**Background**

Builders of model aircraft with retractable landing gear need a servo that raises and lowers the legs. It sits in a shallow bay in the wing, where ordinary servos stand too tall. The product is a low-profile retract servo: one output that swings half a turn between two ends on command from the receiver.

**Goals**

- Travel 180°. The pushrod runs along the line joining the horn's two end positions.
- Stall torque 0.74 N m at 6 V, and at least 0.6 N m at 4.8 V.
- 60° in 0.35 s, unloaded, at 6 V.
- Move a 2.5 kg pull on a 14.3 mm horn through the whole stroke in 2.5 s, at any supply from 4.8 to 6 V.
- Hold the gear up or down without drawing motor current.
- Free play at the horn no more than 2°.
- A jammed leg must not burn the servo out.

**Constraints**

- Height over everything, output included: 31 mm. No more than 18 mm may hang below the mounting tray.
- The tray has an opening of 47 x 24 mm and four screws on 52 x 12.4 mm. They take standard rubber servo grommets, which need 4.6 mm holes.
- Mass up to 50 g.
- The output takes existing horns: 25-tooth spline, 5.9 mm outside, at least 3 mm of it exposed, with an M3 screw.
- Supply and signal come from the receiver through a 300 mm lead with the usual three-way servo plug at 2.54 mm pitch.
- Dust, grass and engine vibration are normal. Waterproofing is not required.
- 20,000 a year, in the middle of the market: cost counts, but a leg that fails to come down costs the owner an aircraft.

The designer's answer:

**What the legs ask of the output**

The working pull is 2.5 x 9.81 = 24.5 N, which on a 14.3 mm horn is 0.35 N m, just under half of stall. At stall the horn pulls 740 / 14.3 = 52 N sideways on the shaft. Teeth, bearings and case are sized for this. A jam close to either end, where the lever is shorter, pulls harder on the shaft: 20° from the end, 740 / (14.3 x sin 20°) = 151 N. That is too much for the upper bearing, so the controller must cut the torque there; to be tested.

With 180° of travel and the rod on the line of the end positions, horn and rod lie in line at both ends. A load on the leg then has almost no lever on the shaft, so the motor can be switched off and no brake is needed.

**Getting under 31 mm**

The motor is a 15.5 mm steel can, 10 mm long without its hubs, standing upright at the end away from the output. The deck it hangs from has its underside at 11.3 mm, which leaves 10.3 mm above the cover's floor. Laid on its side, the same can would lift everything by 5.2 mm, to 33.1 mm. A slimmer lying can would fit, but it would need a crown gear, and for a given length its torque falls roughly with the square of its diameter.

Above the deck, four gear stages share 8.6 mm of height. The spline ends at 27.9 mm.

**Four stages on two pins**

Stall needs 0.74 N m from a motor of about 3 mN m, with about a third lost on the way, so the ratio must be near 380. The tray opening limits the case to 23 mm and its inside to 20.6 mm. The last wheel, 36 teeth of module 0.5, is 19.05 mm across its tips, so the last stage gives 3.6:1. Three stages would leave 106:1 for two pairs, or wheels of about 100 teeth. At module 0.3, the finest hob we have, such a wheel is 30 mm across.

The stages are therefore 9:52, 10:51, 10:36 and 10:36, together 382:1. With every gear on its own axis in a row, output and motor would stand 39.3 mm apart, and the case would pass 50 mm. Instead the first and third gears turn on one pin, and the second turns on another directly above the motor shaft. That brings output and motor to 20.9 mm apart.

The second pin cannot pass through the motor pinion, so it stands on a small bridge moulded over it. The second gear has a hollow hub that covers the bridge.

**Torque and speed from the motor**

The motor gives 3.55 mN m at stall and 13,000 rpm unloaded on 6 V. I estimate 63% efficiency from motor shaft to horn.

- At 4.8 V: 2.84 mN m x 382 x 0.63 = 0.68 N m.
- At a full 6 V it would be 0.85 N m, which the teeth need not carry. The controller therefore holds the motor to 5.2 V: 3.08 x 382 x 0.63 = 0.74 N m, at 0.83 A.
- Speed at 5.2 V: 11,270 / 382 = 29.5 rpm, or 60° in 0.34 s.

**Teeth and pins**

Tooth forces at stall grow from about 2 N to 10, 35 and 82 N, and the wheels widen with them: 0.8, 1, 2 and 3.5 mm. In the last wheel 82 / (3.5 x 0.5) = 47 MPa, times a form factor of about 3, gives some 140 MPa at the roots, which brass carries. Its flanks are harder pressed, at an estimated 880 MPa, the third wheel's about as hard, and the second's at some 750 MPa. This brass starts to flow at some 500 MPa of contact pressure, so all three wheels need a harder metal before release.

The three pinions that turn on the pins are 42CrMo4 steel, because they carry 10 to 82 N on teeth that mesh several times per turn of the wheel they drive. Their own teeth, turned down to a stub, are pressed into a toothed hole in the brass wheel, so torque passes by form.

The middle pin carries about 115 N from the third gear's two meshes. Taken at the middle of the 9 mm between deck and top case, that bends its 1.47 mm section at 115 x 9 / 4 / 0.312 mm³ = 830 MPa. Soft steel would yield, so the pins are hardened bearing steel.

**Carrying the output shaft**

Plain bores in the case would be cheaper, but their wear would add to the play. Two 6 x 10 x 2.5 ball bearings stand 7.15 mm apart between centres. The horn's 52 N acts up to 12.8 mm above the lower one, which puts 93 N on the upper. The mesh can add 18 N, making 111 N; with the two forces opposed, the lower bearing sees about 110 N. Bearings of this size carry roughly 200 N at rest, enough at mid-stroke; the 151 N near an end would put about 290 N on the upper one.

The upper bearing sits in the top case. The lower is pressed into the underside of the output gear and runs on a hollow boss of the deck. At 110 N that boss bends at about 110 x 2.7 / 29 mm³ = 10 MPa at its foot. The hollow lets the sensor shaft through.

**Knowing where the ends are**

Two limit switches would be simple, but they would need setting inside the case. A 220° potentiometer under the deck reads the output itself. Its split blade, 2.58 mm wide, springs into a 2.5 mm slot in the gear, so there is no lost motion between them. The controller can then learn both ends through the lead, with the servo closed.

A steel pin in the output wheel meets ribs on the deck 5° beyond each end, as a backstop.

**Case and machined pieces at 20,000 a year**

Three mouldings in PA6-GF30 suit this volume; milled aluminium would cost machine time on every piece and add mass. There are three because the motor enters from below and the gears from above, so the deck between them needs its own piece. Walls are about 1.2 mm, with stepped joints against dust. Moulded bearing and bush seats are polygons whose flats yield under the pressed-in part, which takes up the moulding's scatter.

Gears are turned from bar and hobbed. The spline is too fine for our hobs, so its 25 grooves are milled with a 90° cutter. At an estimated 3 minutes a piece, that is 1,000 machine hours a year.

**Board and wires**

One 18.5 x 20.2 mm board lies under the potentiometer, with its parts facing the cover. It carries the controller, a regulator and a four-transistor bridge. Foam presses it onto the cover's lip. Two wires run to the motor and three to the potentiometer, in loops of about 25 to 45 mm, so the board can be soldered beside the case. The lead's 26 AWG wires are good for 2 A. It leaves through a rubber grommet in the end wall that the closing case squeezes.

**Building it and opening it again**

1. Fit the motor, with its pinion pressed on, from below and its two M1.6 screws from above, then the potentiometer with its screw.
2. Lower the first gear beside its pin position and slide it 0.5 mm under the bridge into mesh. Push in both pins.
3. Add the second gear, the output gear with its bearing and stop pin, and the third gear. Grease the meshes.
4. Fit the top case with its bearing.
5. Solder and lay in the board, seat the grommet, close the cover and drive four 2 x 18 screws from below. Stick the label on top.

The same four screws open it for service.

**Check against the brief**

- Travel 180°: met, with stops 5° beyond each end.
- Torque: 0.74 N m at 6 V, with nothing to spare, and 0.68 N m at 4.8 V by calculation. Both rest on the estimated efficiency, so to be tested.
- 60° in 0.35 s: 0.34 s calculated before gear drag, a thin margin that 3% of drag uses up. The controller must then give the unloaded motor more than 5.2 V; to be tested.
- Loaded stroke in 2.5 s: about 2.3 s at 4.8 V (10,400 / 382 = 27 rpm unloaded, just under half of that under load), with the pull at full lever throughout. The slow-down before each end adds to that; to be tested.
- Holding without current: follows from the in-line ends; to be tested under landing shocks. The upper bearing allows about 200 x 7.15 / 12.8 = 112 N at the rod; the buyer has yet to name the landing load.
- Free play 2°: tooth backlash gives 0.65°. With bores, bearings and leaning pins I estimate 1.7°; to be tested. At the in-line ends 1.7° moves the rod by only 14.3 x (1 - cos 1.7°) = 0.006 mm.
- Jam: power goes off after 0.5 s, so 5.2 x 0.83 x 0.5 = 2.2 J goes in. To be tested: the controller's program is still to be written.
- Height 31 mm: met, 27.9 mm. Below the tray 18 mm: met, 15.6 mm.
- Tray opening: met. The case is 44.1 x 23 mm, or 45.9 mm long with the grommet; it goes in tilted, lead first. The lug holes match the screws and grommets.
- Mass 50 g: met, 45 g.
- Spline, M3 thread, lead and plug: met, with 3.5 mm of spline exposed.
- Dust, grass and vibration: the joints are stepped and the lead has a grommet, but a gap of about 0.3 mm stays open round the output shaft, above an open bearing that needs a shield or seal; to be tested. Against vibration the lugs take rubber grommets and the motor screws have a locking patch; whether the case screws stay tight isn't shown until a shake test.
- Volume: the processes suit 20,000 a year. Cost: not costed; the milled spline is the first thing to revisit.

Weak spots still open: there is no clutch, so a jam at full speed can damage teeth. That blow must be worked out, and a clutch added if the teeth can't take it. The flanks of the second, third and output wheels will be crushed in use unless their metal changes. Nothing is sealed against water.

design.py (build123d, millimetres) builds the pieces and their assembly, and ends with product, the parts list, where each made piece names the folder of its shop programs. Its other words: bodies: what moves as one, the first standing still; joins: how the copies of a body hold; joints: a tree, each at 0 in the pose drawn; couples: gears, screws, belts and cables; cables: drawn only; order: each copy with the way it comes from, and how far; show: about six seconds of the product at work; yearly: how many are made in a year; spec: the ratings, loads, sizes and flows of such a product; drives: what moves each axis; tools: tool points with their payload. Part 1 of 2:

FILE: design.py
"""Low-profile retract servo: one output of 180 degrees, 0.74 N m at 6 V, through four metal spur stages (382:1)."""
import math
from collections import namedtuple

from build123d import *


# Case. Its three pieces share one origin, the middle of the underside.
LENGTH, WIDTH, HEIGHT = 44.1, 23, 24.4
CORNER_R, EDGE_R, RIDGE_R = 1, 0.6, 2
DRAFT, DEEP_DRAFT, LIP_DRAFT = 1, 0.6, 2
WALL, FLOOR, DECK, RIB = 1.2, 1, 1, 0.9
COVER_Z, DECK_Z, ROOF_Z = 3, 12.3, 22.5  # the two case joints and the ceiling
LIP_W, LIP_H, LIP_PLAY = 0.85, 1, 0.1  # stepped joints
FOOT_CHAMFER = 1.5
LEAD_IN, INSIDE_R, FLOOR_R = 0.3, 0.6, 0.3
# Moulded seats are polygons: their flats stand this far (on diameter) into the part that is pressed in and yield, while the rest stays free
CRUSH, SEAT_SIDES, BOSS_SIDES = 0.08, 16, 12
PIN_CRUSH, PIN_SIDES = 0.02, 6  # a light push fit, as a core pin holds so small a hole closely and the pins are shut in at both ends
UNDER_DECK_Z = DECK_Z - DECK

# Top face
TOP_Z, PAD_Z, FRAME_Z = 23.6, 23.9, 24.2
NOSE_X, NOSE_Z = 17.9, 21.7  # slope at the motor end
TAIL_X, TAIL_Z = -13.2, 22.2  # slope at the output end
PAD_X, PAD_W, PAD_R, APRON_D = -10.4, 20.8, 0.8, 14.4
FRAME_X0, FRAME_X1, FRAME_EDGE_R, TONGUE_R = 2, 16, 0.15, 3.6
RECESS_X, RECESS_L, RECESS_W, RECESS_Z = 9, 10.4, 17.4, 23.8
BOSS_D, BOSS_DRAFT, BOSS_EDGE_R, SHAFT_HOLE_D = 11, 30, 0.5, 6.5
LABEL_T, LABEL_PLAY, LABEL_R = 0.15, 0.2, 0.5

# Mounting lugs, for servo grommets and eyelets
LUG_SPAN, LUG_W, LUG_Z, LUG_T, LUG_R, LUG_EDGE_R = 56, 21, 15.6, 3, 1.4, 0.2
LUG_PITCH_X, LUG_PITCH_Y, LUG_HOLE_D, LUG_SLOT_W = 52, 12.4, 4.6, 3.1
LUG_RIB_W, LUG_RIB_H, LUG_RIB_NOSE, LUG_ROOT_R = 1.8, 1.4, 2.4, 0.3

# Case screws, thread-forming 2 x 18
SCREW_D, SCREW_L, SCREW_INSET, SCREW_SEAT_Z = 2, 18, 2.85, 1.8
SCREW_BOSS_R, SCREW_HOLE_D, SCREW_PILOT_D, SCREW_BORE_D, PILOT_END_Z = 2, 2.2, 1.6, 4.1, 20.5
SCREW_SPOTS = [(i * (LENGTH / 2 - SCREW_INSET), j * (WIDTH / 2 - SCREW_INSET)) for i in (-1, 1) for j in (-1, 1)]

# Gear train
Gear = namedtuple("Gear", "module teeth shift backlash")
PRESSURE_ANGLE, SHIFT = 20, 0.35
FULL, THIN = 0.02, 0.05  # taken off the teeth: a pair still runs with its centres 0.1 too close
PIN_CENTRES, OUTPUT_CENTRES = 9.2, 11.7
# Every gear is drawn resting on its thrust face and can rise by the float, or by 0.1 more in a tall moulding; the wheels still clear each other
END_FLOAT, WHEEL_GAP, WHEEL_1_ROCK = 0.15, 0.35, 0.05
GAP = 0.25  # between what turns and the case


def pair(module, small, large, centres):
    """A pinion, shifted against undercut, and the wheel whose shift gives those centres."""
    return Gear(module, small, SHIFT, FULL), Gear(module, large, round(centres / module - (small + large) / 2 - SHIFT, 2), THIN)


MOTOR_PINION, WHEEL_1 = pair(0.3, 9, 52, PIN_CENTRES)  # module 0.3 is the finest hob
PINION_1, WHEEL_2 = pair(0.3, 10, 51, PIN_CENTRES)
PINION_2, WHEEL_3 = pair(0.4, 10, 36, PIN_CENTRES)
PINION_3, OUTPUT_WHEEL = pair(0.5, 10, 36, OUTPUT_CENTRES)
WHEEL_1_W, WHEEL_2_W, WHEEL_3_W, OUTPUT_W = 0.8, 1, 2, 3.5
STUB_1_D, STUB_2_D, STUB_3_D = 3.2, 4.2, 5.2  # the pinions' teeth, turned down, key their wheels
STUB_PRESS, FLANK_PLAY = 0.06, 0.01  # a stub's tips bite like a straight knurl; its flanks are just free
GEAR_BORE_D, GEAR_CHAMFER, THRUST = 1.5, 0.1, 0.1


def pitch_d(gear):
    return gear.module * gear.teeth


def tip_d(gear):
    return pitch_d(gear) + 2 * gear.module * (1 + gear.shift)


def root_d(gear):
    return pitch_d(gear) - 2 * gear.module * (1.25 - gear.shift)


OUTPUT_X = -11
MIDDLE_X = OUTPUT_X + OUTPUT_CENTRES
FAR_X = MIDDLE_X + PIN_CENTRES
WHEEL_1_Z = DECK_Z  # it runs over a shallow dish in the deck
WHEEL_2_Z = WHEEL_1_Z + WHEEL_1_W + WHEEL_GAP + WHEEL_1_ROCK
OUTPUT_Z = WHEEL_2_Z + WHEEL_2_W + WHEEL_GAP
WHEEL_3_Z = OUTPUT_Z + OUTPUT_W + WHEEL_GAP
TRAIN_TOP_Z = WHEEL_3_Z + WHEEL_3_W + THRUST
HUB_2_D, HUB_2_H, HOLLOW_2_D, HOLLOW_2_H = 9.5, 4.7, 7.5, 3.1  # the hub of wheel 2 covers the bridge
PINION_1_Z, PINION_2_Z, PINION_3_Z = WHEEL_1_Z - THRUST, WHEEL_2_Z + HOLLOW_2_H - THRUST, OUTPUT_Z
PINION_1_L, PINION_2_L, PINION_3_L = PINION_3_Z - PINION_1_Z, TRAIN_TOP_Z - PINION_2_Z, TRAIN_TOP_Z - PINION_3_Z
STUB_1_L, STUB_2_L, STUB_3_L = WHEEL_1_W + THRUST, HUB_2_H - HOLLOW_2_H + THRUST, WHEEL_3_W + THRUST
MOTOR_PINION_Z, MOTOR_PINION_L, MOTOR_PINION_BORE_D = PINION_1_Z, 1.4, 0.985
DISH_Z, THRUST_LAND_D = PINION_1_Z - THRUST, 2.4  # the land carries pinion 1 inside the roots of its teeth

# Gear pins: pressed into the deck and the bridge, and free in the guides of the top case
PIN_D, PIN_CHAMFER, PIN_GUIDE_D, PIN_BOSS_D = 1.47, 0.15, 1.55, 3.2
MIDDLE_PIN_Z, MIDDLE_PIN_L, FAR_PIN_Z, FAR_PIN_L = 10.3, 12.5, 14.8, 8
PIN_GUIDE_Z, PIN_GUIDE_END_Z, ROOF_RIB_STEP = TRAIN_TOP_Z + END_FLOAT, 23, 0.3
BRIDGE_D, BRIDGE_UNDER_Z, BRIDGE_TOP_Z = 6.8, 14, 15
WHEEL_1_SHIFT, SHIFT_PLAY = 0.5, 0.05  # gear 1 is lowered this far off its pin and slides under the bridge

# Output gear, in one piece with its shaft: 25-tooth servo spline of 5.9 with square-angled grooves, M3 for the horn screw
SPLINE_TEETH, SPLINE_D, SPLINE_ROOT_D, SPLINE_LAND = 25, 5.9, 5.3, 0.15
SPLINE_L, SPLINE_TOP_Z, SPLINE_CHAMFER = 4, 27.9, 0.35
HORN_THREAD_D, HORN_THREAD_L, HORN_DRILL_D, HORN_DRILL_L, HORN_SINK_D = 3, 5, 2.5, 6.6, 4.2
COLLAR_D, SHOULDER_D, OUTPUT_HUB_D, OUTPUT_HUB_H = 7.8, 7, 12, 1
DRIVE_SLOT_L, DRIVE_SLOT_W, DRIVE_SLOT_H = 5.8, 2.5, 2.7  # for the potentiometer, in line with the stop pin
TRAVEL, OVERTRAVEL = 90, 5  # to each side
STOP_PIN_D, STOP_PIN_L, STOP_PIN_R, STOP_HOLE_D = 1.52, 5.5, 7, 1.5
STOP_RIB_W, STOP_RIB_R0, STOP_RIB_R1, STOP_RIB_TOP_Z = 1.6, 6.3, 9.9, OUTPUT_Z - GAP
STOP_BRACE_W, STOP_BRACE_L = 1.2, 2.6  # backs each rib where the pin strikes it

# Ball bearings MR106: the lower is pressed into the gear and slides on the deck's boss; the upper is pressed into the top case and slides on the journal
BEARING_BORE, BEARING_D, BEARING_W, INNER_RING_D, OUTER_RING_BORE, BEARING_FIT = 6, 10, 2.5, 7.2, 8.8, 0.01
DECK_BOSS_PLAY = 0.02  # over the boss's corners: the gear is put on by hand, and no pressing force passes through the balls
LOWER_BEARING_Z, UPPER_BEARING_Z = OUTPUT_Z - OUTPUT_HUB_H, 21
SEAT_END_Z, OUTPUT_SEAT_D, JOURNAL_D = UPPER_BEARING_Z + BEARING_W, BEARING_D - BEARING_FIT, BEARING_BORE - BEARING_FIT
SEAT_CHAMFER, LID_Z = 0.2, 23.6  # the underside of the shaft boss clears the inner ring
RELIEF_D, RELIEF_H = 8.6, 0.15  # clears the ring that the shoulder must not touch
OUTPUT_SEAT_H, DECK_BOSS_Z = BEARING_W + RELIEF_H, LOWER_BEARING_Z + BEARING_W - GAP
OUTPUT_H, SHOULDER_H, JOURNAL_END_H = SPLINE_TOP_Z - LOWER_BEARING_Z, UPPER_BEARING_Z - END_FLOAT - LOWER_BEARING_Z, SEAT_END_Z - LOWER_BEARING_Z

# Motor
MOTOR_D, MOTOR_L, MOTOR_HUB_D, MOTOR_HUB_H, MOTOR_SHAFT_D = 15.5, 10, 4.5, 0.8, 1
MOTOR_REAR_H, DIMPLE_D, DIMPLE_H = 0.25, 6, 0.2  # its rear hub, and the room for it in the cover
MOTOR_SCREW_PITCH, MOTOR_SCREW_D, MOTOR_SCREW_L, MOTOR_SCREW_HOLE_D, MOTOR_SPOT_D, MOTOR_SPOT_H = 11, 1.6, 2.5, 1.8, 3.2, 0.2
MOTOR_TAG_X, MOTOR_TAG_Y, MOTOR_TAG_Z = 3.3, 6, 2
TAG_L, TAG_W, TAG_T, RUNNING_PLAY = 2.5, 1, 0.3, 0.04  # solder tags and shaft bushes, on the potentiometer too
MOTOR_EDGE_R, MOTOR_END_T, MOTOR_THREAD_L, WELL_PLAY, HUB_PLAY = 0.4, 1, 2.5, 0.1, 0.03
ARMATURE_D, ARMATURE_L, AIR_GAP = 8.6, 7, 0.2
MOTOR_SCREW_SPOTS = [(FAR_X, side * MOTOR_SCREW_PITCH / 2) for side in (-1, 1)]

# Potentiometer
POT_W, POT_H, POT_PLAY, POT_SHAFT_D, POT_TIP_Z = 11, 4.5, 0.1, 4, 18.9
POT_FLATS, POT_FLATS_L, POT_SLIT_W = 2.58, 5, 0.6  # the split blade springs 0.04 a side into the drive slot, so there is no lost motion
POT_BUSH_D, POT_BUSH_H = 5, 0.7  # centres it under the bearing boss
POT_EAR_X, POT_EAR_T, POT_BOSS_D, POT_SCREW_D, POT_SCREW_L, POT_PILOT_D, POT_PILOT_L = 7.4, 0.7, 3.5, 1.7, 4, 1.4, 3.8
POT_TAG_PITCH, POT_TAG_Y, POT_TAG_H, POCKET_H = 2.5, 6.4, 0.6, 3
POT_R, POT_BACK_T, POT_EAR_HOLE_D, POT_WAY_D = 0.5, 1, 1.9, 4.2
POT_Z = UNDER_DECK_Z - POT_H
POT_TAG_XS = [OUTPUT_X + k * POT_TAG_PITCH for k in (-1, 0, 1)]

# Board, pad, grommet and lead
BOARD_X0, BOARD_X1, BOARD_W, BOARD_T, BOARD_R = -17, 1.5, 20.2, 0.8, 1
BOARD_X, BOARD_Z = (BOARD_X0 + BOARD_X1) / 2, COVER_Z + LIP_H
BOARD_BACK_Z, BOARD_PLAY = BOARD_Z + BOARD_T, 0.25
LEDGE_Z, LEDGE_XS, LEDGE_REACH = BOARD_BACK_Z + BOARD_PLAY, (-15.5, -2), 1.2
FOAM_W, FOAM_T, WIRE_HOLE_D = 9, 3, 0.7  # the foam is squeezed to 2 and holds the board on the cover's lip
LEAD_D, LEAD_PITCH, MOTOR_WIRE_D, POT_WIRE_D = 1.2, 1.25, 0.8, 0.6
LEAD_Z = BOARD_Z - LEAD_D / 2
LEAD_PAD_X, LEAD_PAD_PITCH, MOTOR_PAD_X, MOTOR_PAD_Y, POT_PAD_Y = -15.3, 1.8, -0.6, 8.2, -8.2
# The inner wires lie in loops of 25 to 45 mm, so that the board is soldered, and can be laid again, beside the case
MOTOR_LOOP_X, MOTOR_LOOP_Z, MOTOR_WIRE_R = -7.5, 1.6, 2.4
POT_LOOP_X, POT_LOOP_STEP, POT_WIRE_R = -0.4, 0.7, 1.8
NOTCH_W, NOTCH_H, GROMMET_FLANGE, GROMMET_FLANGE_T, GROMMET_TAIL, GROMMET_TAPER = 5.6, 3, 0.7, 0.9, 0.9, 10
GROMMET_SQUEEZE = 0.5  # the case screws close the neck by this much, so that it grips the lead
PLUG_L, PLUG_W, PLUG_T, PLUG_PITCH = 14, 7.9, 2.7, 2.54  # three-way servo plug
PLUG_BEVEL, PLUG_SOCKET_W, PLUG_LATCH = 0.6, 0.9, (3, 1.4, 0.6)
EXIT_X, EXIT_R = -24, 6.5
COIL_Y, COIL_STRAIGHT, COIL_LAPS, COIL_RISE = 20.3, 10, 4, 1.35
PLUG_X, PLUG_Y = -4.5, COIL_Y + EXIT_R

LOW = (Align.CENTER, Align.CENTER, Align.MIN)
HIGH = (Align.CENTER, Align.CENTER, Align.MAX)


def level(z):
    return Plane.XY.offset(z)


def lean(height, angle=DRAFT):
    return height * math.tan(math.radians(angle))


def polar(radius, angle):
    return radius * math.cos(angle), radius * math.sin(angle)


def half_tooth(gear, radius):
    """Half the angle, in radians, that an involute tooth takes up at that radius."""
    alpha = math.radians(PRESSURE_ANGLE)
    base = pitch_d(gear) / 2 * math.cos(alpha)
    roll = math.acos(base / max(radius, base))
    thickness = gear.module * (math.pi / 2 + 2 * gear.shift * math.tan(alpha)) - gear.backlash
    return thickness / pitch_d(gear) + math.tan(alpha) - alpha - math.tan(roll) + roll


def teeth(gear, outside=None):
    """The outline of a spur gear, with a tooth on +x."""
    root, tip, step = root_d(gear) / 2, (outside or tip_d(gear)) / 2, 2 * math.pi / gear.teeth
    start = max(root, pitch_d(gear) / 2 * math.cos(math.radians(PRESSURE_ANGLE)))
    radii = [start + (tip - start) * share for share in (0, 0.15, 0.5, 1)]
    foot, land = half_tooth(gear, root), half_tooth(gear, tip)
    with BuildLine(mode=Mode.PRIVATE) as tooth:
        for side in (-1, 1):
            Spline([polar(r, side * half_tooth(gear, r)) for r in radii])
            if start > root:
                Line(polar(root, side * foot), polar(start, side * foot))
        ThreePointArc(polar(tip, -land), (tip, 0), polar(tip, land))
        ThreePointArc(polar(root, foot), polar(root, step / 2), polar(root, step - foot))
    outline = Face(Wire([edge.rotate(Axis.Z, k * 360 / gear.teeth) for k in range(gear.teeth) for edge in tooth.edges()]))
    return outline if outline.normal_at().Z > 0 else -outline


def turned(profile):
    """A solid of revolution about z, from (diameter, z) corners."""
    with BuildPart(mode=Mode.PRIVATE) as solid:
        with BuildSketch(Plane.XZ):
            Polygon([(d / 2, z) for d, z in profile], align=None)
        revolve(axis=Axis.Z)
    return solid.part


def lower_edge(d, z, edge=GEAR_CHAMFER):
    """The two corners of a chamfer at the foot of a diameter."""
    return [(d - 2 * edge, z), (d, z + edge)]


def upper_edge(d, z, edge=GEAR_CHAMFER):
    return [(d, z - edge), (d - 2 * edge, z)]


def chamfered(d, z0, z1):
    return lower_edge(d, z0) + upper_edge(d, z1)


def polygon_seat(d, z0, z1, sides, crush=CRUSH):
    """The room for a pressed-in part of that diameter, with its lead-in at z0."""
    r, way = (d - crush) / 2, math.copysign(1, z1 - z0)
    lead = min(LEAD_IN, d / 6)
    with BuildPart(mode=Mode.PRIVATE) as seat:
        with BuildSketch(level(z0)):
            RegularPolygon(r, sides, major_radius=False, rotation=180 / sides)
        extrude(amount=z1 - z0)
        add(turned([(0, z0), (2 * (r + lead), z0), (2 * (r - lead), z0 + 2 * way * lead), (0, z0 + 2 * way * lead)]))
    return seat.part


def case_outline(z):
    with BuildSketch(level(z), mode=Mode.PRIVATE) as outline:
        RectangleRounded(LENGTH, WIDTH, CORNER_R)
    return outline.sketch


def room_outline(z, inset=0):
    """The inside of the case walls, which passes round the four screw bosses."""
    boss = SCREW_BOSS_R + inset
    with BuildSketch(level(z), mode=Mode.PRIVATE) as outline:
        Rectangle(LENGTH - 2 * (WALL + inset), WIDTH - 2 * (WALL + inset))
        with GridLocations(LENGTH, WIDTH, 2, 2):
            RectangleRounded(2 * (SCREW_INSET + boss), 2 * (SCREW_INSET + boss), boss, mode=Mode.SUBTRACT)
        on_walls = [v for v in outline.vertices() if max(abs(v.X) - LENGTH / 2, abs(v.Y) - WIDTH / 2) > -WALL - inset - LIP_PLAY]
        fillet(on_walls, INSIDE_R)
    return outline.sketch


def room_prism(z, height, inset, angle):
    """That outline drawn up or down from z, narrowing by its draft."""
    with BuildPart(mode=Mode.PRIVATE) as prism:
        extrude(room_outline(z, inset), amount=height, dir=(0, 0, 1))
        draft(prism.faces().filter_by(lambda face: abs(face.normal_at().Z) < 0.1), level(z), math.copysign(angle, height))
    return prism.part


def roof(drop):
    """All that lies under the top face and its two slopes, lowered by drop."""
    end, nose, tail = LUG_SPAN / 2, (TOP_Z - NOSE_Z) / (LENGTH / 2 - NOSE_X), (TOP_Z - TAIL_Z) / (LENGTH / 2 + TAIL_X)
    ridge = [(end, TOP_Z - nose * (end - NOSE_X)), (NOSE_X, TOP_Z), (TAIL_X, TOP_Z), (-end, TOP_Z - tail * (end + TAIL_X))]
    with BuildPart(mode=Mode.PRIVATE) as under:
        with BuildSketch(Plane.XZ):
            Polygon([(-end, 0), (end, 0), *[(x, z - drop) for x, z in ridge]], align=None)
        extrude(amount=WIDTH, both=True)
    return under.part


def crown_edges(body):
    """The edges in which the top face and its slopes meet the walls."""
    crown = body.faces().filter_by(lambda face: face.normal_at().Z > 0.5).edges()
    sides = body.faces().filter_by(lambda face: abs(face.normal_at().Z) < 0.1).edges()
    return [edge for edge in crown if edge in sides]


def notch():
    """The opening for the grommet, through the wall at the output end."""
    with BuildPart(mode=Mode.PRIVATE) as opening:
        with BuildSketch(Plane.YZ.offset(-LENGTH / 2 - WALL)):
            with Locations((0, LEAD_Z)):
                Rectangle(NOTCH_W, NOTCH_H)
        extrude(amount=3 * WALL)
    return opening.part


def lugs():
    """Both mounting lugs with their slotted holes and ribs, as one bar through the case."""
    top, rib_end, mouth = LUG_Z + LUG_T, LUG_SPAN / 2 - 2 * LUG_EDGE_R, LUG_HOLE_D + 2 * lean(LUG_T)
    with BuildPart(mode=Mode.PRIVATE) as bar:
        with BuildSketch(level(LUG_Z)):
            RectangleRounded(LUG_SPAN, LUG_W, LUG_R)
        extrude(amount=LUG_T, taper=DRAFT)
        fillet(bar.edges().group_by(Axis.Z)[-1], LUG_EDGE_R)
        hole = turned([(0, LUG_Z), (LUG_HOLE_D, LUG_Z), (mouth, top - LUG_EDGE_R / 2), (mouth + LUG_EDGE_R, top), (0, top)])
        with GridLocations(LUG_PITCH_X, LUG_PITCH_Y, 2, 2):
            add(hole, mode=Mode.SUBTRACT)
        with BuildSketch(level(LUG_Z)):
            with GridLocations(LUG_SPAN, LUG_PITCH_Y, 2, 2):
                Rectangle(LUG_SPAN - LUG_PITCH_X, LUG_SLOT_W)
        extrude(amount=LUG_T, taper=-DRAFT, mode=Mode.SUBTRACT)
        with BuildSketch(Plane.XZ):
            Polygon((-rib_end, top), (rib_end, top), (rib_end - LUG_RIB_NOSE, top + LUG_RIB_H), (LUG_RIB_NOSE - rib_end, top + LUG_RIB_H), align=None)
        extrude(amount=LUG_RIB_W / 2, both=True)
    return bar.part


def root_blend(z, width):
    """The blends in which a face at that height runs into both end walls, as one bar through the case."""
    wall = LENGTH / 2 - lean(z + LUG_ROOT_R - LUG_Z + LUG_ROOT_R)
    with BuildPart(mode=Mode.PRIVATE) as bar:
        with BuildSketch(Plane.XZ):
            with Locations((0, z)):
                Rectangle(2 * (wall + LUG_ROOT_R), 2 * LUG_ROOT_R)
            with Locations(*[(side * (wall + LUG_ROOT_R), z + LUG_ROOT_R) for side in (-1, 1)]):
                Circle(LUG_ROOT_R, mode=Mode.SUBTRACT)
        extrude(amount=width / 2, both=True)
    return bar.part


def gear_chamber():
    """The hollow of the top case, less the bearing seat, the pin bosses and their ribs."""
    guide_d = PIN_BOSS_D + 2 * LEAD_IN
    guide = turned([(0, PIN_GUIDE_Z), *lower_edge(guide_d, PIN_GUIDE_Z, LEAD_IN), (guide_d, TOP_Z), (0, TOP_Z)])
    with BuildPart(mode=Mode.PRIVATE) as room:
        add(room_prism(DECK_Z, ROOF_Z - DECK_Z, 0, DEEP_DRAFT))
        add(roof(TOP_Z - ROOF_Z), mode=Mode.INTERSECT)
        fillet(crown_edges(room.part), FLOOR_R)
        with Locations((OUTPUT_X, 0, UPPER_BEARING_Z)):
            Cylinder(BEARING_D / 2 + WALL, BEARING_W, align=LOW, mode=Mode.SUBTRACT)
        with Locations((MIDDLE_X, 0), (FAR_X, 0)):
            add(guide, mode=Mode.SUBTRACT)
        with BuildSketch(level(UPPER_BEARING_Z + ROOF_RIB_STEP)):
            with Locations((OUTPUT_X, 0), (MIDDLE_X, 0), (FAR_X, 0)):
                Rectangle(RIB, WIDTH)
            with Locations(((OUTPUT_X + FAR_X) / 2, 0)):
                Rectangle(FAR_X - OUTPUT_X, RIB)
        extrude(amount=BEARING_W, mode=Mode.SUBTRACT)
    return room.part


def facing_down(spots, z):
    return [Plane((x, y, z), z_dir=(0, 0, -1)).location for x, y in spots]


def make_top_case():
    seat = polygon_seat(BEARING_D, UPPER_BEARING_Z, SEAT_END_Z, SEAT_SIDES)
    shaft_way = turned([(0, SEAT_END_Z), (OUTER_RING_BORE, SEAT_END_Z), (RELIEF_D, LID_Z), (SHAFT_HOLE_D, LID_Z), (SHAFT_HOLE_D, HEIGHT), (0, HEIGHT)])
    with BuildPart() as case:
        # Shell, widest at the underside of the lugs, with both slopes and rounded top edges
        extrude(case_outline(LUG_Z), amount=TOP_Z - LUG_Z, taper=DRAFT)
        add(roof(0), mode=Mode.INTERSECT)
        fillet(case.edges().filter_by(Axis.Y).filter_by_position(Axis.Z, TOP_Z - GAP, HEIGHT), RIDGE_R)
        fillet(crown_edges(case.part), EDGE_R)
        extrude(case_outline(LUG_Z), amount=DECK_Z - LUG_Z, taper=DRAFT)
        add(lugs())
        add([root_blend(LUG_Z + LUG_T, LUG_W - 2 * (LUG_EDGE_R + lean(LUG_T)) - LUG_ROOT_R), root_blend(LUG_Z + LUG_T + LUG_RIB_H, LUG_RIB_W)])

        # Low pad with its apron round the shaft boss, label frame with its half-round tongue, and shaft boss
        with BuildPart():
            with Locations((OUTPUT_X, 0, ROOF_Z)):
                Cylinder(APRON_D / 2, PAD_Z - ROOF_Z, align=LOW)
            add(roof(TOP_Z - PAD_Z), mode=Mode.INTERSECT)
        with BuildSketch(level(ROOF_Z)):
            with Locations(((PAD_X + RECESS_X) / 2, 0)):
                RectangleRounded(RECESS_X - PAD_X, PAD_W, PAD_R)
        extrude(amount=PAD_Z - ROOF_Z)
        with BuildPart() as frame:
            with BuildSketch(level(ROOF_Z)):
                with Locations(((FRAME_X0 + FRAME_X1) / 2, 0)):
                    RectangleRounded(FRAME_X1 - FRAME_X0, PAD_W, PAD_R)
                with Locations((FRAME_X1, 0)):
                    Circle(TONGUE_R)
            extrude(amount=FRAME_Z - ROOF_Z)
            fillet(frame.edges().group_by(Axis.Z)[-1], FRAME_EDGE_R)
        with BuildPart() as boss:
            with Locations((OUTPUT_X, 0, ROOF_Z)):
                Cone(BOSS_D / 2 + lean(HEIGHT - ROOF_Z, BOSS_DRAFT), BOSS_D / 2, HEIGHT - ROOF_Z, align=LOW)
            fillet(boss.edges().group_by(Axis.Z)[-1], BOSS_EDGE_R)
        with Locations((RECESS_X, 0, RECESS_Z)):
            Box(RECESS_L, RECESS_W, FLOOR, align=LOW, mode=Mode.SUBTRACT)

        # Inside: chamber, bearing seat, pin guides and screw pilots
        add(gear_chamber(), mode=Mode.SUBTRACT)
        with Locations((OUTPUT_X, 0)):
            add([seat, shaft_way], mode=Mode.SUBTRACT)
        with Locations(*facing_down([(MIDDLE_X, 0), (FAR_X, 0)], PIN_GUIDE_Z)):
            CounterSinkHole(PIN_GUIDE_D / 2, PIN_GUIDE_D / 2 + LEAD_IN, PIN_GUIDE_END_Z - PIN_GUIDE_Z, 90)
        with Locations(*facing_down(SCREW_SPOTS, DECK_Z)):
            CounterSinkHole(SCREW_PILOT_D / 2, SCREW_HOLE_D / 2, PILOT_END_Z - DECK_Z, 60)
    return case.part


def lower_room():
    """The hollow of the middle case, less motor well, sensor pocket, bosses and the board's ledges."""
    well_r, well_h = MOTOR_D / 2 + WELL_PLAY, UNDER_DECK_Z - LEDGE_Z
    with BuildPart(mode=Mode.PRIVATE) as room:
        add(room_prism(COVER_Z, UNDER_DECK_Z - COVER_Z, 0, DEEP_DRAFT))
        fillet(room.edges().group_by(Axis.Z)[-1], FLOOR_R)
        with BuildSketch(level(LEDGE_Z)):  # ledges, and the ribs that tie the well to the walls
            with Locations(*[(x, side * WIDTH / 2) for x in LEDGE_XS for side in (-1, 1)]):
                Rectangle(RIB, 2 * (WALL + LEDGE_REACH))
            with Locations((FAR_X, 0)):
                Rectangle(RIB, WIDTH)
            with Locations((LENGTH / 2, 0)):
                Rectangle(LENGTH - 2 * FAR_X, RIB)
        extrude(amount=well_h, taper=-DEEP_DRAFT, mode=Mode.SUBTRACT)
        with Locations((FAR_X, 0, LEDGE_Z)):
            Cone(well_r + RIB + lean(well_h, DEEP_DRAFT), well_r + RIB + 2 * lean(well_h, DEEP_DRAFT), well_h, align=LOW, mode=Mode.SUBTRACT)
        with Locations((MIDDLE_X, 0, MIDDLE_PIN_Z - FLOOR)):
            Cylinder(PIN_BOSS_D / 2, UNDER_DECK_Z - MIDDLE_PIN_Z + FLOOR, align=LOW, mode=Mode.SUBTRACT)
        with Locations((OUTPUT_X, 0, UNDER_DECK_Z)):
            Box(POT_W + 2 * (POT_PLAY + RIB), POT_W + 2 * (POT_PLAY + RIB), POCKET_H, align=HIGH, mode=Mode.SUBTRACT)
        with Locations((OUTPUT_X + POT_EAR_X, 0, POT_Z + POT_EAR_T)):
            Cone(POT_BOSS_D / 2, POT_BOSS_D / 2 + lean(POT_H), POT_H - POT_EAR_T, align=LOW, mode=Mode.SUBTRACT)
        with Locations((OUTPUT_X, 0, UNDER_DECK_Z)):
            Box(POT_W + 2 * POT_PLAY, POT_W + 2 * POT_PLAY, POCKET_H, align=HIGH)
        mouth = 2 * (well_r + lean(well_h, DEEP_DRAFT))
        well = turned([(0, LEDGE_Z), (mouth + LEAD_IN, LEDGE_Z), (mouth, LEDGE_Z + LEAD_IN), (2 * well_r, UNDER_DECK_Z), (0, UNDER_DECK_Z)])
        with Locations((FAR_X, 0)):
            add(well)
    return room.part


def pinion_way():
    """The hole for the motor's hub, which runs on up to the underside of the bridge."""
    hub = MOTOR_HUB_D + 2 * HUB_PLAY
    return turned([(0, UNDER_DECK_Z), (hub + LEAD_IN, UNDER_DECK_Z), (hub, UNDER_DECK_Z + LEAD_IN / 2), (hub, DECK_Z), (hub - LEAD_IN, BRIDGE_UNDER_Z), (0, BRIDGE_UNDER_Z)])


def wheel_1_room(z):
    """The outline that wheel 1 needs, on its pin and on its way there."""
    with BuildSketch(level(z), mode=Mode.PRIVATE) as outline:
        with Locations((MIDDLE_X, 0)):
            Circle(tip_d(WHEEL_1) / 2 + GAP)
        with Locations((MIDDLE_X - WHEEL_1_SHIFT, 0)):
            Circle(tip_d(WHEEL_1) / 2 + SHIFT_PLAY)
    return outline.sketch


def make_middle_case():
    boss_d = BEARING_BORE - DECK_BOSS_PLAY
    with BuildPart(mode=Mode.PRIVATE) as raised:  # what stands on the deck beside wheel 1
        with BuildSketch(level(LOWER_BEARING_Z)):
            with Locations((OUTPUT_X, 0)):
                RegularPolygon(boss_d / 2, BOSS_SIDES, rotation=180 / BOSS_SIDES)
        extrude(amount=DECK_BOSS_Z - LOWER_BEARING_Z)
        chamfer(raised.edges().group_by(Axis.Z)[-1], SEAT_CHAMFER)
        with Locations((OUTPUT_X, 0, DECK_Z)):
            Cylinder(SHOULDER_D / 2, LOWER_BEARING_Z - DECK_Z, align=LOW)
        with Locations((FAR_X, 0, DECK_Z)):
            Cone(BRIDGE_D / 2, BRIDGE_D / 2 - lean(BRIDGE_TOP_Z - DECK_Z), BRIDGE_TOP_Z - DECK_Z, align=LOW)
        extrude(wheel_1_room(DECK_Z), amount=BRIDGE_TOP_Z - DECK_Z, mode=Mode.SUBTRACT)
        with Locations((FAR_X, 0, BRIDGE_UNDER_Z)):
            Cylinder(PIN_BOSS_D / 2, PINION_2_Z - BRIDGE_UNDER_Z, align=LOW)

    with BuildPart() as case:
        extrude(case_outline(COVER_Z), amount=DECK_Z - COVER_Z, taper=DEEP_DRAFT)
        add(lower_room(), mode=Mode.SUBTRACT)
        add(notch(), mode=Mode.SUBTRACT)

        # Lip that locates the top case
        add(room_prism(DECK_Z, LIP_H, LIP_PLAY, LIP_DRAFT))
        add(room_prism(DECK_Z + LIP_H, -LIP_H, LIP_PLAY + LIP_W, DRAFT), mode=Mode.SUBTRACT)

        # Dish and thrust land for gear 1, bearing boss, bridge and the two braced stop ribs
        extrude(wheel_1_room(DISH_Z), amount=DECK_Z - DISH_Z, mode=Mode.SUBTRACT)
        with Locations((MIDDLE_X, 0, DISH_Z)):
            Cylinder(THRUST_LAND_D / 2, PINION_1_Z - DISH_Z, align=LOW)
        add(raised.part)
        for side in (-1, 1):
            with BuildSketch(level(DECK_Z)):
                with Locations(Pos(OUTPUT_X, 0) * Rot(0, 0, 180 + side * (TRAVEL + OVERTRAVEL))):
                    with Locations(((STOP_RIB_R0 + STOP_RIB_R1) / 2, side * (STOP_PIN_D + STOP_RIB_W) / 2)):
                        Rectangle(STOP_RIB_R1 - STOP_RIB_R0, STOP_RIB_W)
                    with Locations((STOP_PIN_R, side * (STOP_PIN_D + STOP_RIB_W + STOP_BRACE_L) / 2)):
                        Rectangle(STOP_BRACE_W, STOP_RIB_W + STOP_BRACE_L)
            extrude(amount=STOP_RIB_TOP_Z - DECK_Z)

        # Holes
        with Locations((FAR_X, 0)):
            add(pinion_way(), mode=Mode.SUBTRACT)
        with Locations((OUTPUT_X, 0, UNDER_DECK_Z)):
            Cone(POT_WAY_D / 2 + lean(DECK_BOSS_Z - UNDER_DECK_Z), POT_WAY_D / 2, DECK_BOSS_Z - UNDER_DECK_Z, align=LOW, mode=Mode.SUBTRACT)
        with Locations((OUTPUT_X, 0)):
            add(polygon_seat(POT_BUSH_D, UNDER_DECK_Z, UNDER_DECK_Z + POT_BUSH_H + POT_PLAY, BOSS_SIDES), mode=Mode.SUBTRACT)
        for x, top, bottom in ((MIDDLE_X, PINION_1_Z, MIDDLE_PIN_Z), (FAR_X, PINION_2_Z, FAR_PIN_Z)):
            with Locations((x, 0)):
                add(polygon_seat(PIN_D, top, bottom, PIN_SIDES, PIN_CRUSH), mode=Mode.SUBTRACT)
        with Locations(*[(x, y, DECK_Z) for x, y in MOTOR_SCREW_SPOTS]):
            CounterBoreHole(MOTOR_SCREW_HOLE_D / 2, MOTOR_SPOT_D / 2, MOTOR_SPOT_H, DECK)
        with Locations(*facing_down([(OUTPUT_X + POT_EAR_X, 0)], POT_Z + POT_EAR_T)):
            CounterSinkHole(POT_PILOT_D / 2, POT_SCREW_D / 2, POT_PILOT_L, 60)
        with Locations(*[(x, y, COVER_Z) for x, y in SCREW_SPOTS]):
            Cone(SCREW_HOLE_D / 2 + lean(DECK_Z - COVER_Z, DEEP_DRAFT), SCREW_HOLE_D / 2, DECK_Z - COVER_Z, align=LOW, mode=Mode.SUBTRACT)
    return case.part


def make_bottom_cover():
    with BuildPart() as cover:
        extrude(case_outline(COVER_Z), amount=FOOT_CHAMFER - COVER_Z, taper=DRAFT)
        with BuildSketch(level(0)):
            RectangleRounded(LENGTH - 2 * FOOT_CHAMFER, WIDTH - 2 * FOOT_CHAMFER, CORNER_R)
        with BuildSketch(level(FOOT_CHAMFER)):
            add(cover.faces().sort_by(Axis.Z)[0].moved(Pos(0, 0, -FOOT_CHAMFER)))
        loft(ruled=True)

        # Lip that locates the middle case and carries the board
        add(room_prism(COVER_Z, LIP_H, LIP_PLAY, LIP_DRAFT))
        with BuildPart(mode=Mode.SUBTRACT) as pocket:
            add(room_prism(BOARD_Z, FLOOR - BOARD_Z, LIP_PLAY + LIP_W, DEEP_DRAFT))
            fillet(pocket.edges().group_by(Axis.Z)[0], FLOOR_R)
        add(notch(), mode=Mode.SUBTRACT)
        with Locations((FAR_X, 0, FLOOR)):
            Hole(DIMPLE_D / 2, DIMPLE_H)
        with Locations(*facing_down(SCREW_SPOTS, 0)):
            CounterBoreHole(SCREW_HOLE_D / 2, SCREW_BORE_D / 2, SCREW_SEAT_Z, COVER_Z)
    return cover.part


def make_label():
    with BuildPart() as label:
        with BuildSketch():
            RectangleRounded(RECESS_L - 2 * LABEL_PLAY, RECESS_W - 2 * LABEL_PLAY, LABEL_R)
        extrude(amount=LABEL_T)
    return label.part


def hub_profile():
    """The turned outline of the output gear's underside; z = 0 is the hub's face."""
    return [*lower_edge(OUTPUT_HUB_D, 0), (OUTPUT_HUB_D, OUTPUT_HUB_H), *lower_edge(tip_d(OUTPUT_WHEEL), OUTPUT_HUB_H)]


def shaft_profile():
    """The rest of that outline: the wheel's face, the collar, the plain journal of the upper bearing with its lead-in, and the spline's tips."""
    top = OUTPUT_HUB_H + OUTPUT_W
    return [*upper_edge(tip_d(OUTPUT_WHEEL), top), (COLLAR_D, top), *upper_edge(COLLAR_D, SHOULDER_H, (COLLAR_D - SHOULDER_D) / 2), (JOURNAL_D, SHOULDER_H),
            (JOURNAL_D, JOURNAL_END_H), (SPLINE_D, JOURNAL_END_H + SEAT_CHAMFER), *upper_edge(SPLINE_D, OUTPUT_H, SPLINE_CHAMFER)]


def bearing_seat():
    """The recess in the output gear's hub; its shoulder touches the outer ring only."""
    return [(0, 0), (OUTPUT_SEAT_D + 2 * SEAT_CHAMFER, 0), (OUTPUT_SEAT_D, SEAT_CHAMFER), (OUTPUT_SEAT_D, BEARING_W), (RELIEF_D, BEARING_W), (RELIEF_D, OUTPUT_SEAT_H), (0, OUTPUT_SEAT_H)]


def cut_teeth(gear, z0, z1):
    """The gaps that the hob cuts between z0 and z1."""
    outline = teeth(gear)
    with BuildPart(mode=Mode.PRIVATE) as gaps:
        with BuildSketch(level(z0)):
            Circle(tip_d(gear) / 2 + gear.module)
            add(outline, mode=Mode.SUBTRACT)
        extrude(amount=z1 - z0)
    return gaps.part


def spline_corners():
    """The corners of the spline's section, with a tooth on +x."""
    step, land = 2 * math.pi / SPLINE_TEETH, SPLINE_LAND / SPLINE_D
    tooth = [(SPLINE_D, -land), (SPLINE_D, land), (SPLINE_ROOT_D, step / 2)]
    return [polar(d / 2, k * step + angle) for k in range(SPLINE_TEETH) for d, angle in tooth]


def make_output_gear():
    point = HORN_DRILL_D / 2 / math.tan(math.radians(59))
    horn_hole = turned([(0, 0), (HORN_SINK_D, 0), (HORN_THREAD_D, (HORN_THREAD_D - HORN_SINK_D) / 2), (HORN_THREAD_D, -HORN_THREAD_L),
                        (HORN_DRILL_D, -HORN_THREAD_L), (HORN_DRILL_D, -HORN_DRILL_L), (0, -HORN_DRILL_L - point)])
    with BuildPart() as gear:
        add(turned([(0, 0), *hub_profile(), *shaft_profile(), (0, OUTPUT_H)]))

        # Spline and the thread for the horn screw
        with BuildSketch(level(OUTPUT_H)):
            Circle(COLLAR_D / 2)
            Polygon(spline_corners(), align=None, mode=Mode.SUBTRACT)
        extrude(amount=-SPLINE_L, mode=Mode.SUBTRACT)
        with Locations((0, 0, OUTPUT_H)):
            add(horn_hole, mode=Mode.SUBTRACT)

        # Bearing seat, drive slot with its lead-in, hole for the stop pin, and teeth
        add(turned(bearing_seat()), mode=Mode.SUBTRACT)
        with BuildSketch(level(OUTPUT_SEAT_H)):
            SlotOverall(DRIVE_SLOT_L, DRIVE_SLOT_W)
        extrude(amount=DRIVE_SLOT_H, mode=Mode.SUBTRACT)
        chamfer(gear.faces().filter_by(Plane.XY).filter_by_position(Axis.Z, OUTPUT_SEAT_H - THRUST, OUTPUT_SEAT_H + THRUST)[0].inner_wires().edges(), LEAD_IN)
        with Locations((-STOP_PIN_R, 0, OUTPUT_HUB_H)):
            Cylinder(STOP_HOLE_D / 2, OUTPUT_W, align=LOW, mode=Mode.SUBTRACT)
        add(cut_teeth(OUTPUT_WHEEL, OUTPUT_HUB_H, OUTPUT_HUB_H + OUTPUT_W), mode=Mode.SUBTRACT)
    return gear.part


def socket(pinion):
    """The teeth of the broached hole that takes a pinion's stub."""
    return pinion._replace(backlash=pinion.backlash - FLANK_PLAY)


def wheel(gear, width, pinion, stub_d, hub=()):
    height = max([width, *[z for _, z in hub]])
    with BuildPart() as disc:
        add(turned([(0, 0), *chamfered(tip_d(gear), 0, width), *hub, (0, height)]))
        add(cut_teeth(gear, 0, width), mode=Mode.SUBTRACT)
        extrude(teeth(socket(pinion), stub_d - STUB_PRESS), amount=height, dir=(0, 0, 1), mode=Mode.SUBTRACT)
        if hub:
            Cylinder(HOLLOW_2_D / 2, HOLLOW_2_H, align=LOW, mode=Mode.SUBTRACT)
    return disc.part


def make_first_wheel():
    return wheel(WHEEL_1, WHEEL_1_W, PINION_1, STUB_1_D)


def second_hub():
    return [(HUB_2_D, WHEEL_2_W), *upper_edge(HUB_2_D, HUB_2_H, LEAD_IN)]


def make_second_wheel():
    return wheel(WHEEL_2, WHEEL_2_W, PINION_2, STUB_2_D, second_hub())


def make_third_wheel():
    return wheel(WHEEL_3, WHEEL_3_W, PINION_3, STUB_3_D)


def pinion_profile(gear, length, stub_d=0, stub_l=0):
    """The turned outline of a pinion; z = 0 is the end with the stub."""
    if not stub_l:
        return chamfered(tip_d(gear), 0, length)
    return [*lower_edge(stub_d, 0, 2 * GEAR_CHAMFER), (stub_d, stub_l), (tip_d(gear), stub_l), *upper_edge(tip_d(gear), length)]


def pinion(gear, length, bore_d, stub_d=0, stub_l=0):
    with BuildPart() as body:
        add(turned([(bore_d, 0), *pinion_profile(gear, length, stub_d, stub_l), (bore_d, length)]))
        add(cut_teeth(gear, 0, length), mode=Mode.SUBTRACT)
    return body.part


def make_motor_pinion():
    return pinion(MOTOR_PINION, MOTOR_PINION_L, MOTOR_PINION_BORE_D)


def make_first_pinion():
    return pinion(PINION_1, PINION_1_L, GEAR_BORE_D, STUB_1_D, STUB_1_L)


def make_second_pinion():
    return pinion(PINION_2, PINION_2_L, GEAR_BORE_D, STUB_2_D, STUB_2_L)


def make_third_pinion():
    return pinion(PINION_3, PINION_3_L, GEAR_BORE_D, STUB_3_D, STUB_3_L)


def pin(d, length):
    with BuildPart() as rod:
        Cylinder(d / 2, length, align=LOW)
        chamfer(rod.edges().filter_by(GeomType.CIRCLE), PIN_CHAMFER)
    return rod.part


def make_middle_pin():
    return pin(PIN_D, MIDDLE_PIN_L)


def make_far_pin():
    return pin(PIN_D, FAR_PIN_L)


def make_stop_pin():
    return pin(STOP_PIN_D, STOP_PIN_L)


def make_grommet():
    """x = 0 is the outside of the case wall; the lead runs along x."""
    neck, flange = WALL + LIP_PLAY + LIP_W, 2 * GROMMET_FLANGE
    with BuildPart() as grommet:
        with BuildSketch(Plane.YZ):
            Rectangle(NOTCH_W, NOTCH_H + GROMMET_SQUEEZE)
        extrude(amount=neck)
        with BuildSketch(Plane.YZ.offset(neck), Plane.YZ.offset(-GROMMET_FLANGE_T)):
            RectangleRounded(NOTCH_W + flange, NOTCH_H + flange, GROMMET_FLANGE)
        extrude(amount=GROMMET_FLANGE_T)
        with BuildSketch(Plane.YZ.offset(-GROMMET_FLANGE_T)):
            RectangleRounded(NOTCH_W + LEAD_IN, NOTCH_H + LEAD_IN, GROMMET_FLANGE)
        extrude(amount=-GROMMET_TAIL, taper=GROMMET_TAPER)
        with BuildSketch(Plane.YZ):
            SlotCenterToCenter(2 * LEAD_PITCH, LEAD_D)
        extrude(amount=2 * neck, both=True, mode=Mode.SUBTRACT)
    return grommet.part


def make_control_board():
    """Its parts stand on the top, which faces the bottom cover."""
    with BuildPart() as board:
        with BuildSketch():
            RectangleRounded(BOARD_X1 - BOARD_X0, BOARD_W, BOARD_R)
            with Locations(*[(x - BOARD_X, -POT_PAD_Y) for x in POT_TAG_XS]):
                Circle(WIRE_HOLE_D / 2, mode=Mode.SUBTRACT)
        extrude(amount=BOARD_T)
    return board.part


def make_insulating_pad():
    with BuildPart() as pad:
        with BuildSketch():
            RectangleRounded(FOAM_W, FOAM_W, BOARD_R)
        extrude(amount=FOAM_T)
    return pad.part


# Bought pieces


def make_motor():
    """z = 0 is the face that bears on the deck."""
    with BuildPart() as can:
        Cylinder(MOTOR_D / 2, MOTOR_L, align=HIGH)
        fillet(can.edges().filter_by(GeomType.CIRCLE), MOTOR_EDGE_R)
        Cylinder(MOTOR_HUB_D / 2, MOTOR_HUB_H, align=LOW)
        Cylinder(MOTOR_HUB_D / 2, MOTOR_L + MOTOR_REAR_H, align=HIGH)
        with Locations(*[(MOTOR_TAG_X - FAR_X, side * MOTOR_TAG_Y, MOTOR_TAG_Z - UNDER_DECK_Z) for side in (-1, 1)]):
            Box(TAG_L, TAG_W, TAG_T, align=(Align.MIN, Align.CENTER, Align.CENTER))
        with Locations((0, 0, -MOTOR_L / 2)):
            Cylinder(ARMATURE_D / 2 + AIR_GAP, MOTOR_L - 2 * MOTOR_END_T, mode=Mode.SUBTRACT)
        with Locations((0, 0, MOTOR_HUB_H)):
            Hole((MOTOR_SHAFT_D + RUNNING_PLAY) / 2, MOTOR_HUB_H + MOTOR_L)
        with GridLocations(0, MOTOR_SCREW_PITCH, 1, 2):
            Hole(MOTOR_SCREW_D / 2, MOTOR_THREAD_L)
    return can.part


def make_motor_rotor():
    with BuildPart() as rotor:
        with Locations((0, 0, -MOTOR_L / 2)):
            Cylinder(ARMATURE_D / 2, ARMATURE_L)
        with Locations((0, 0, -MOTOR_L)):
            Cylinder(MOTOR_SHAFT_D / 2, MOTOR_L + MOTOR_PINION_Z + MOTOR_PINION_L - UNDER_DECK_Z, align=LOW)
    return rotor.part


def make_potentiometer():
    """z = 0 is its back."""
    top = POT_H + POT_BUSH_H
    bush = turned([(0, POT_H), (POT_BUSH_D, POT_H), *upper_edge(POT_BUSH_D, top), (0, top)])
    with BuildPart() as pot:
        with BuildSketch():
            RectangleRounded(POT_W, POT_W, POT_R)
        extrude(amount=POT_H)
        with BuildSketch():  # fixing ear
            with Locations((POT_EAR_X / 2, 0)):
                SlotCenterToCenter(POT_EAR_X, POT_BOSS_D)
            with Locations((POT_EAR_X, 0)):
                Circle(POT_EAR_HOLE_D / 2, mode=Mode.SUBTRACT)
        extrude(amount=POT_EAR_T)
        with Locations(*[(x - OUTPUT_X, POT_TAG_Y, POT_TAG_H) for x in POT_TAG_XS]):
            Box(TAG_W, TAG_L, TAG_T, align=(Align.CENTER, Align.MAX, Align.CENTER))
        add(bush)
        with Locations((0, 0, top)):
            Hole((POT_SHAFT_D + RUNNING_PLAY) / 2, top - POT_BACK_T)
    return pot.part


def make_potentiometer_shaft():
    tip = POT_TIP_Z - POT_Z
    root = tip - POT_FLATS_L
    with BuildPart() as shaft:
        add(turned([(0, POT_BACK_T), (POT_SHAFT_D, POT_BACK_T), *upper_edge(POT_SHAFT_D, tip, LEAD_IN), (0, tip)]))
        with BuildSketch(Plane.YZ):  # flats with their lead-in, and the slit between them
            for side in (-1, 1):
                flat = [(POT_FLATS, root), *upper_edge(POT_FLATS, tip, LEAD_IN), (2 * POT_SHAFT_D, tip), (2 * POT_SHAFT_D, root)]
                Polygon([(side * d / 2, z) for d, z in flat][::-side], align=None)
            with Locations((0, root)):
                Rectangle(POT_SLIT_W, POT_FLATS_L, align=(Align.CENTER, Align.MIN))
        extrude(amount=POT_SHAFT_D, both=True, mode=Mode.SUBTRACT)
    return shaft.part


def make_bearing_inner_ring():
    with BuildPart() as ring:
        Cylinder(INNER_RING_D / 2, BEARING_W, align=LOW)
        Hole(BEARING_BORE / 2)
        chamfer(ring.edges().filter_by(GeomType.CIRCLE).sort_by(SortBy.RADIUS)[:2], GEAR_CHAMFER)
    return ring.part


def make_bearing_outer_ring():
    # Balls and cage are drawn as one band on this ring
    cage = INNER_RING_D + RUNNING_PLAY
    with BuildPart() as ring:
        add(turned([(OUTER_RING_BORE, 0), *chamfered(BEARING_D, 0, BEARING_W), (OUTER_RING_BORE, BEARING_W), (OUTER_RING_BORE, BEARING_W - LEAD_IN),
                    (cage, BEARING_W - LEAD_IN), (cage, LEAD_IN), (OUTER_RING_BORE, LEAD_IN)]))
    return ring.part


def pan_screw(d, length, head_d, head_h, point):
    """A cross-recessed pan-head screw; z = 0 is under the head."""
    with BuildPart() as screw:
        add(turned([(0, -length), (d - 2 * point, -length), (d, 2 * point - length), (d, 0), (head_d, 0), (head_d, head_h), (0, head_h)]))
        fillet(screw.edges().group_by(Axis.Z)[-1], head_h / 2)
        with BuildSketch(level(head_h)):
            Rectangle(d, d / 4)
            Rectangle(d / 4, d)
        extrude(amount=-head_h / 2, mode=Mode.SUBTRACT)
    return screw.part


def make_case_screw():
    return pan_screw(SCREW_D, SCREW_L, head_d=3.8, head_h=1.66, point=0.8)


def make_sensor_screw():
    return pan_screw(POT_SCREW_D, POT_SCREW_L, head_d=3.2, head_h=1.41, point=0.68)


def make_motor_screw():
    return pan_screw(MOTOR_SCREW_D, MOTOR_SCREW_L, head_d=2.8, head_h=0.8, point=0.15)

def make_plug():
    """The wires enter at x = 0; two bevelled edges key it."""
    with BuildPart() as plug:
        Box(PLUG_L, PLUG_W, PLUG_T, align=(Align.MIN, Align.CENTER, Align.MIN))
        chamfer(plug.edges().filter_by(Axis.X).group_by(Axis.Z)[-1], PLUG_BEVEL)
        with Locations((PLUG_L, 0, PLUG_T / 2)):
            with GridLocations(0, PLUG_PITCH, 1, 3):
                Box(PLUG_L / 2, PLUG_SOCKET_W, PLUG_SOCKET_W, mode=Mode.SUBTRACT)
        with Locations((PLUG_L / 2, 0, PLUG_T)):
            with GridLocations(0, PLUG_PITCH, 1, 3):
                Box(*PLUG_LATCH, mode=Mode.SUBTRACT)
    return plug.part


def meshed(gear, turn, mate, toward):
    """The angle at which mate, lying in the direction toward, meshes with a gear that is turned by turn."""
    return (toward + 180 - (180 - gear.teeth * (toward - turn)) / mate.teeth) % (360 / mate.teeth)


GEAR_3_TURN = meshed(OUTPUT_WHEEL, 0, PINION_3, 0)
GEAR_2_TURN = meshed(WHEEL_3, GEAR_3_TURN, PINION_2, 0)
GEAR_1_TURN = meshed(WHEEL_2, GEAR_2_TURN, PINION_1, 180)
ROTOR_TURN = meshed(WHEEL_1, GEAR_1_TURN, MOTOR_PINION, 0)

if __name__ == "__main__":
    inner_ring, outer_ring = make_bearing_inner_ring(), make_bearing_outer_ring()
    case_screw, motor_screw = make_case_screw(), make_motor_screw()
    assembly = Compound(children=[
        Location((0, 0, 0)) * make_middle_case(),  # Middle case-1
        Location((0, 0, 0)) * make_top_case(),  # Top case-1
        Location((0, 0, 0)) * make_bottom_cover(),  # Bottom cover-1
        Location((RECESS_X, 0, RECESS_Z)) * make_label(),  # Label-1
        *[Location((x, y, SCREW_SEAT_Z), (180, 0, 0)) * case_screw for x, y in SCREW_SPOTS],  # Case screw
        Location((FAR_X, 0, UNDER_DECK_Z)) * make_motor(),  # Motor-1
        Location((FAR_X, 0, UNDER_DECK_Z)) * make_motor_rotor(),  # Motor rotor-1
        *[Location((x, y, DECK_Z - MOTOR_SPOT_H)) * motor_screw for x, y in MOTOR_SCREW_SPOTS],  # Motor screw
        Location((FAR_X, 0, MOTOR_PINION_Z), (0, 0, ROTOR_TURN)) * make_motor_pinion(),  # Motor pinion-1
        Location((MIDDLE_X, 0, MIDDLE_PIN_Z)) * make_middle_pin(),  # Middle pin-1
        Location((FAR_X, 0, FAR_PIN_Z)) * make_far_pin(),  # Far pin-1
        Location((MIDDLE_X, 0, WHEEL_1_Z), (0, 0, GEAR_1_TURN)) * make_first_wheel(),  # First wheel-1
        Location((MIDDLE_X, 0, PINION_1_Z), (0, 0, GEAR_1_TURN)) * make_first_pinion(),  # First pinion-1
        Location((FAR_X, 0, WHEEL_2_Z), (0, 0, GEAR_2_TURN)) * make_second_wheel(),  # Second wheel-1
        Location((FAR_X, 0, PINION_2_Z), (0, 0, GEAR_2_TURN)) * make_second_pinion(),  # Second pinion-1
        Location((MIDDLE_X, 0, WHEEL_3_Z), (0, 0, GEAR_3_TURN)) * make_third_wheel(),  # Third wheel-1
        Location((MIDDLE_X, 0, TRAIN_TOP_Z), (180, 0, -GEAR_3_TURN)) * make_third_pinion(),  # Third pinion-1
        Location((OUTPUT_X, 0, LOWER_BEARING_Z)) * make_output_gear(),  # Output gear-1
        Location((OUTPUT_X - STOP_PIN_R, 0, OUTPUT_Z + OUTPUT_W - STOP_PIN_L)) * make_stop_pin(),  # Stop pin-1
        *[Location((OUTPUT_X, 0, z)) * inner_ring for z in (LOWER_BEARING_Z, UPPER_BEARING_Z)],  # Bearing inner ring
        *[Location((OUTPUT_X, 0, z)) * outer_ring for z in (LOWER_BEARING_Z, UPPER_BEARING_Z)],  # Bearing outer ring
        Location((OUTPUT_X, 0, POT_Z)) * make_potentiometer(),  # Potentiometer-1
        Location((OUTPUT_X, 0, POT_Z)) * make_potentiometer_shaft(),  # Potentiometer shaft-1
        Location((OUTPUT_X + POT_EAR_X, 0, POT_Z), (180, 0, 0)) * make_sensor_screw(),  # Sensor screw-1
        Location((BOARD_X, 0, BOARD_BACK_Z), (180, 0, 0)) * make_control_board(),  # Control board-1
        Location((OUTPUT_X, 0, BOARD_BACK_Z)) * make_insulating_pad(),  # Insulating pad-1
        Location((-LENGTH / 2, 0, LEAD_Z)) * make_grommet(),  # Grommet-1
        Location((PLUG_X, PLUG_Y, 0)) * make_plug(),  # Plug-1
    ])

UP, DOWN = [0, 0, 1], [0, 0, -1]
CASE = {"material": "PA6-GF30", "finish": "black plastic"}
BRASS = {"material": "brass C360", "finish": "brass"}
PINION_STEEL = {"material": "alloy steel 42CrMo4", "finish": "steel"}
PIN_STEEL = {"material": "bearing steel 100Cr6", "finish": "steel"}
MOTOR = "brushed DC motor 15.5 x 10, 6 V, 13000 rpm, 3.55 mN m and 0.96 A at stall"
SENSOR = "servo potentiometer 5 kOhm, 220 degrees, with a split and flatted 4 mm acetal shaft"
BEARING = "ball bearing MR106, 6 x 10 x 2.5"


def way(*points):
    return [["case", [round(v, 2) for v in at], [round(v, 3) for v in heading]] for at, heading in points]


def lead_wire(k):
    """One wire of the flat lead, k = -1, 0 or 1 across it: from its pad through the grommet, round the coil and into the plug."""
    r, top, west = EXIT_R - k * LEAD_PITCH, LEAD_D / 2 + COIL_LAPS * COIL_RISE, (-1, 0, 0)

    def bend(x, y, degrees, z):  # clockwise about (x, y)
        dx, dy = polar(1, math.radians(degrees))
        return (x + r * dx, y + r * dy, z), (dy, -dx, 0)

    points = [((LEAD_PAD_X, k * LEAD_PAD_PITCH, LEAD_Z), west), ((BOARD_X0 - BOARD_R, k * LEAD_PITCH, LEAD_Z), west)]
    points += [bend(EXIT_X, EXIT_R, degrees, LEAD_Z) for degrees in (270, 225, 180)]
    points += [bend(EXIT_X, COIL_Y, degrees, top) for degrees in (180, 135, 90)]
    for half in range(2 * COIL_LAPS):
        x, start = (EXIT_X, 270) if half % 2 else (EXIT_X + COIL_STRAIGHT, 90)
        points += [bend(x, COIL_Y, start - 60 * step, top - COIL_RISE * (half + step / 3) / 2) for step in range(4)]
    points += [((PLUG_X - EXIT_R, COIL_Y + r, LEAD_D / 2), (1, 0, 0)), ((PLUG_X, PLUG_Y - k * PLUG_PITCH, PLUG_T / 2), (1, 0, 0))]
    return way(*points)


def motor_wire(side):
    """From its pad along the board's edge, down to the cover, round a half turn and back to the motor's tag."""
    east, west, r, y = (1, 0, 0), (-1, 0, 0), MOTOR_WIRE_R, MOTOR_PAD_Y
    return way(((MOTOR_PAD_X, side * y, BOARD_Z - MOTOR_WIRE_D / 2), west), ((MOTOR_LOOP_X, side * y, MOTOR_LOOP_Z), west),
               ((MOTOR_LOOP_X - r, side * (y - r), MOTOR_LOOP_Z), (0, -side, 0)), ((MOTOR_LOOP_X, side * (y - 2 * r), MOTOR_LOOP_Z), east),
               ((MOTOR_TAG_X, side * MOTOR_TAG_Y, MOTOR_TAG_Z), east))


def sensor_wire(k):
    """From tag k round three sides of the potentiometer, the three wires one above the other, and down through the board's far edge."""
    east, west, south, r = (1, 0, 0), (-1, 0, 0), (0, -1, 0), POT_WIRE_R
    x, y, tag_z = POT_TAG_XS[k], POT_TAG_Y + r, POT_Z + POT_TAG_H
    z = tag_z + (len(POT_TAG_XS) - 1 - k) * POT_LOOP_STEP
    return way(((x, POT_TAG_Y, tag_z), (0, 1, 0)), ((x + r, y, z), east), ((POT_LOOP_X - r, y, z), east), ((POT_LOOP_X, y - r, z), south),
               ((POT_LOOP_X, POT_PAD_Y + r, z), south), ((POT_LOOP_X - r, POT_PAD_Y, z), west), ((x + r, POT_PAD_Y, z), west), ((x, POT_PAD_Y, z - r), DOWN), ((x, POT_PAD_Y, BOARD_Z), DOWN))


def hinge(name, body, x, z):
    return {"name": name, "type": "hinge", "on": "case", "moves": body, "at": [x, 0, z], "axis": UP}
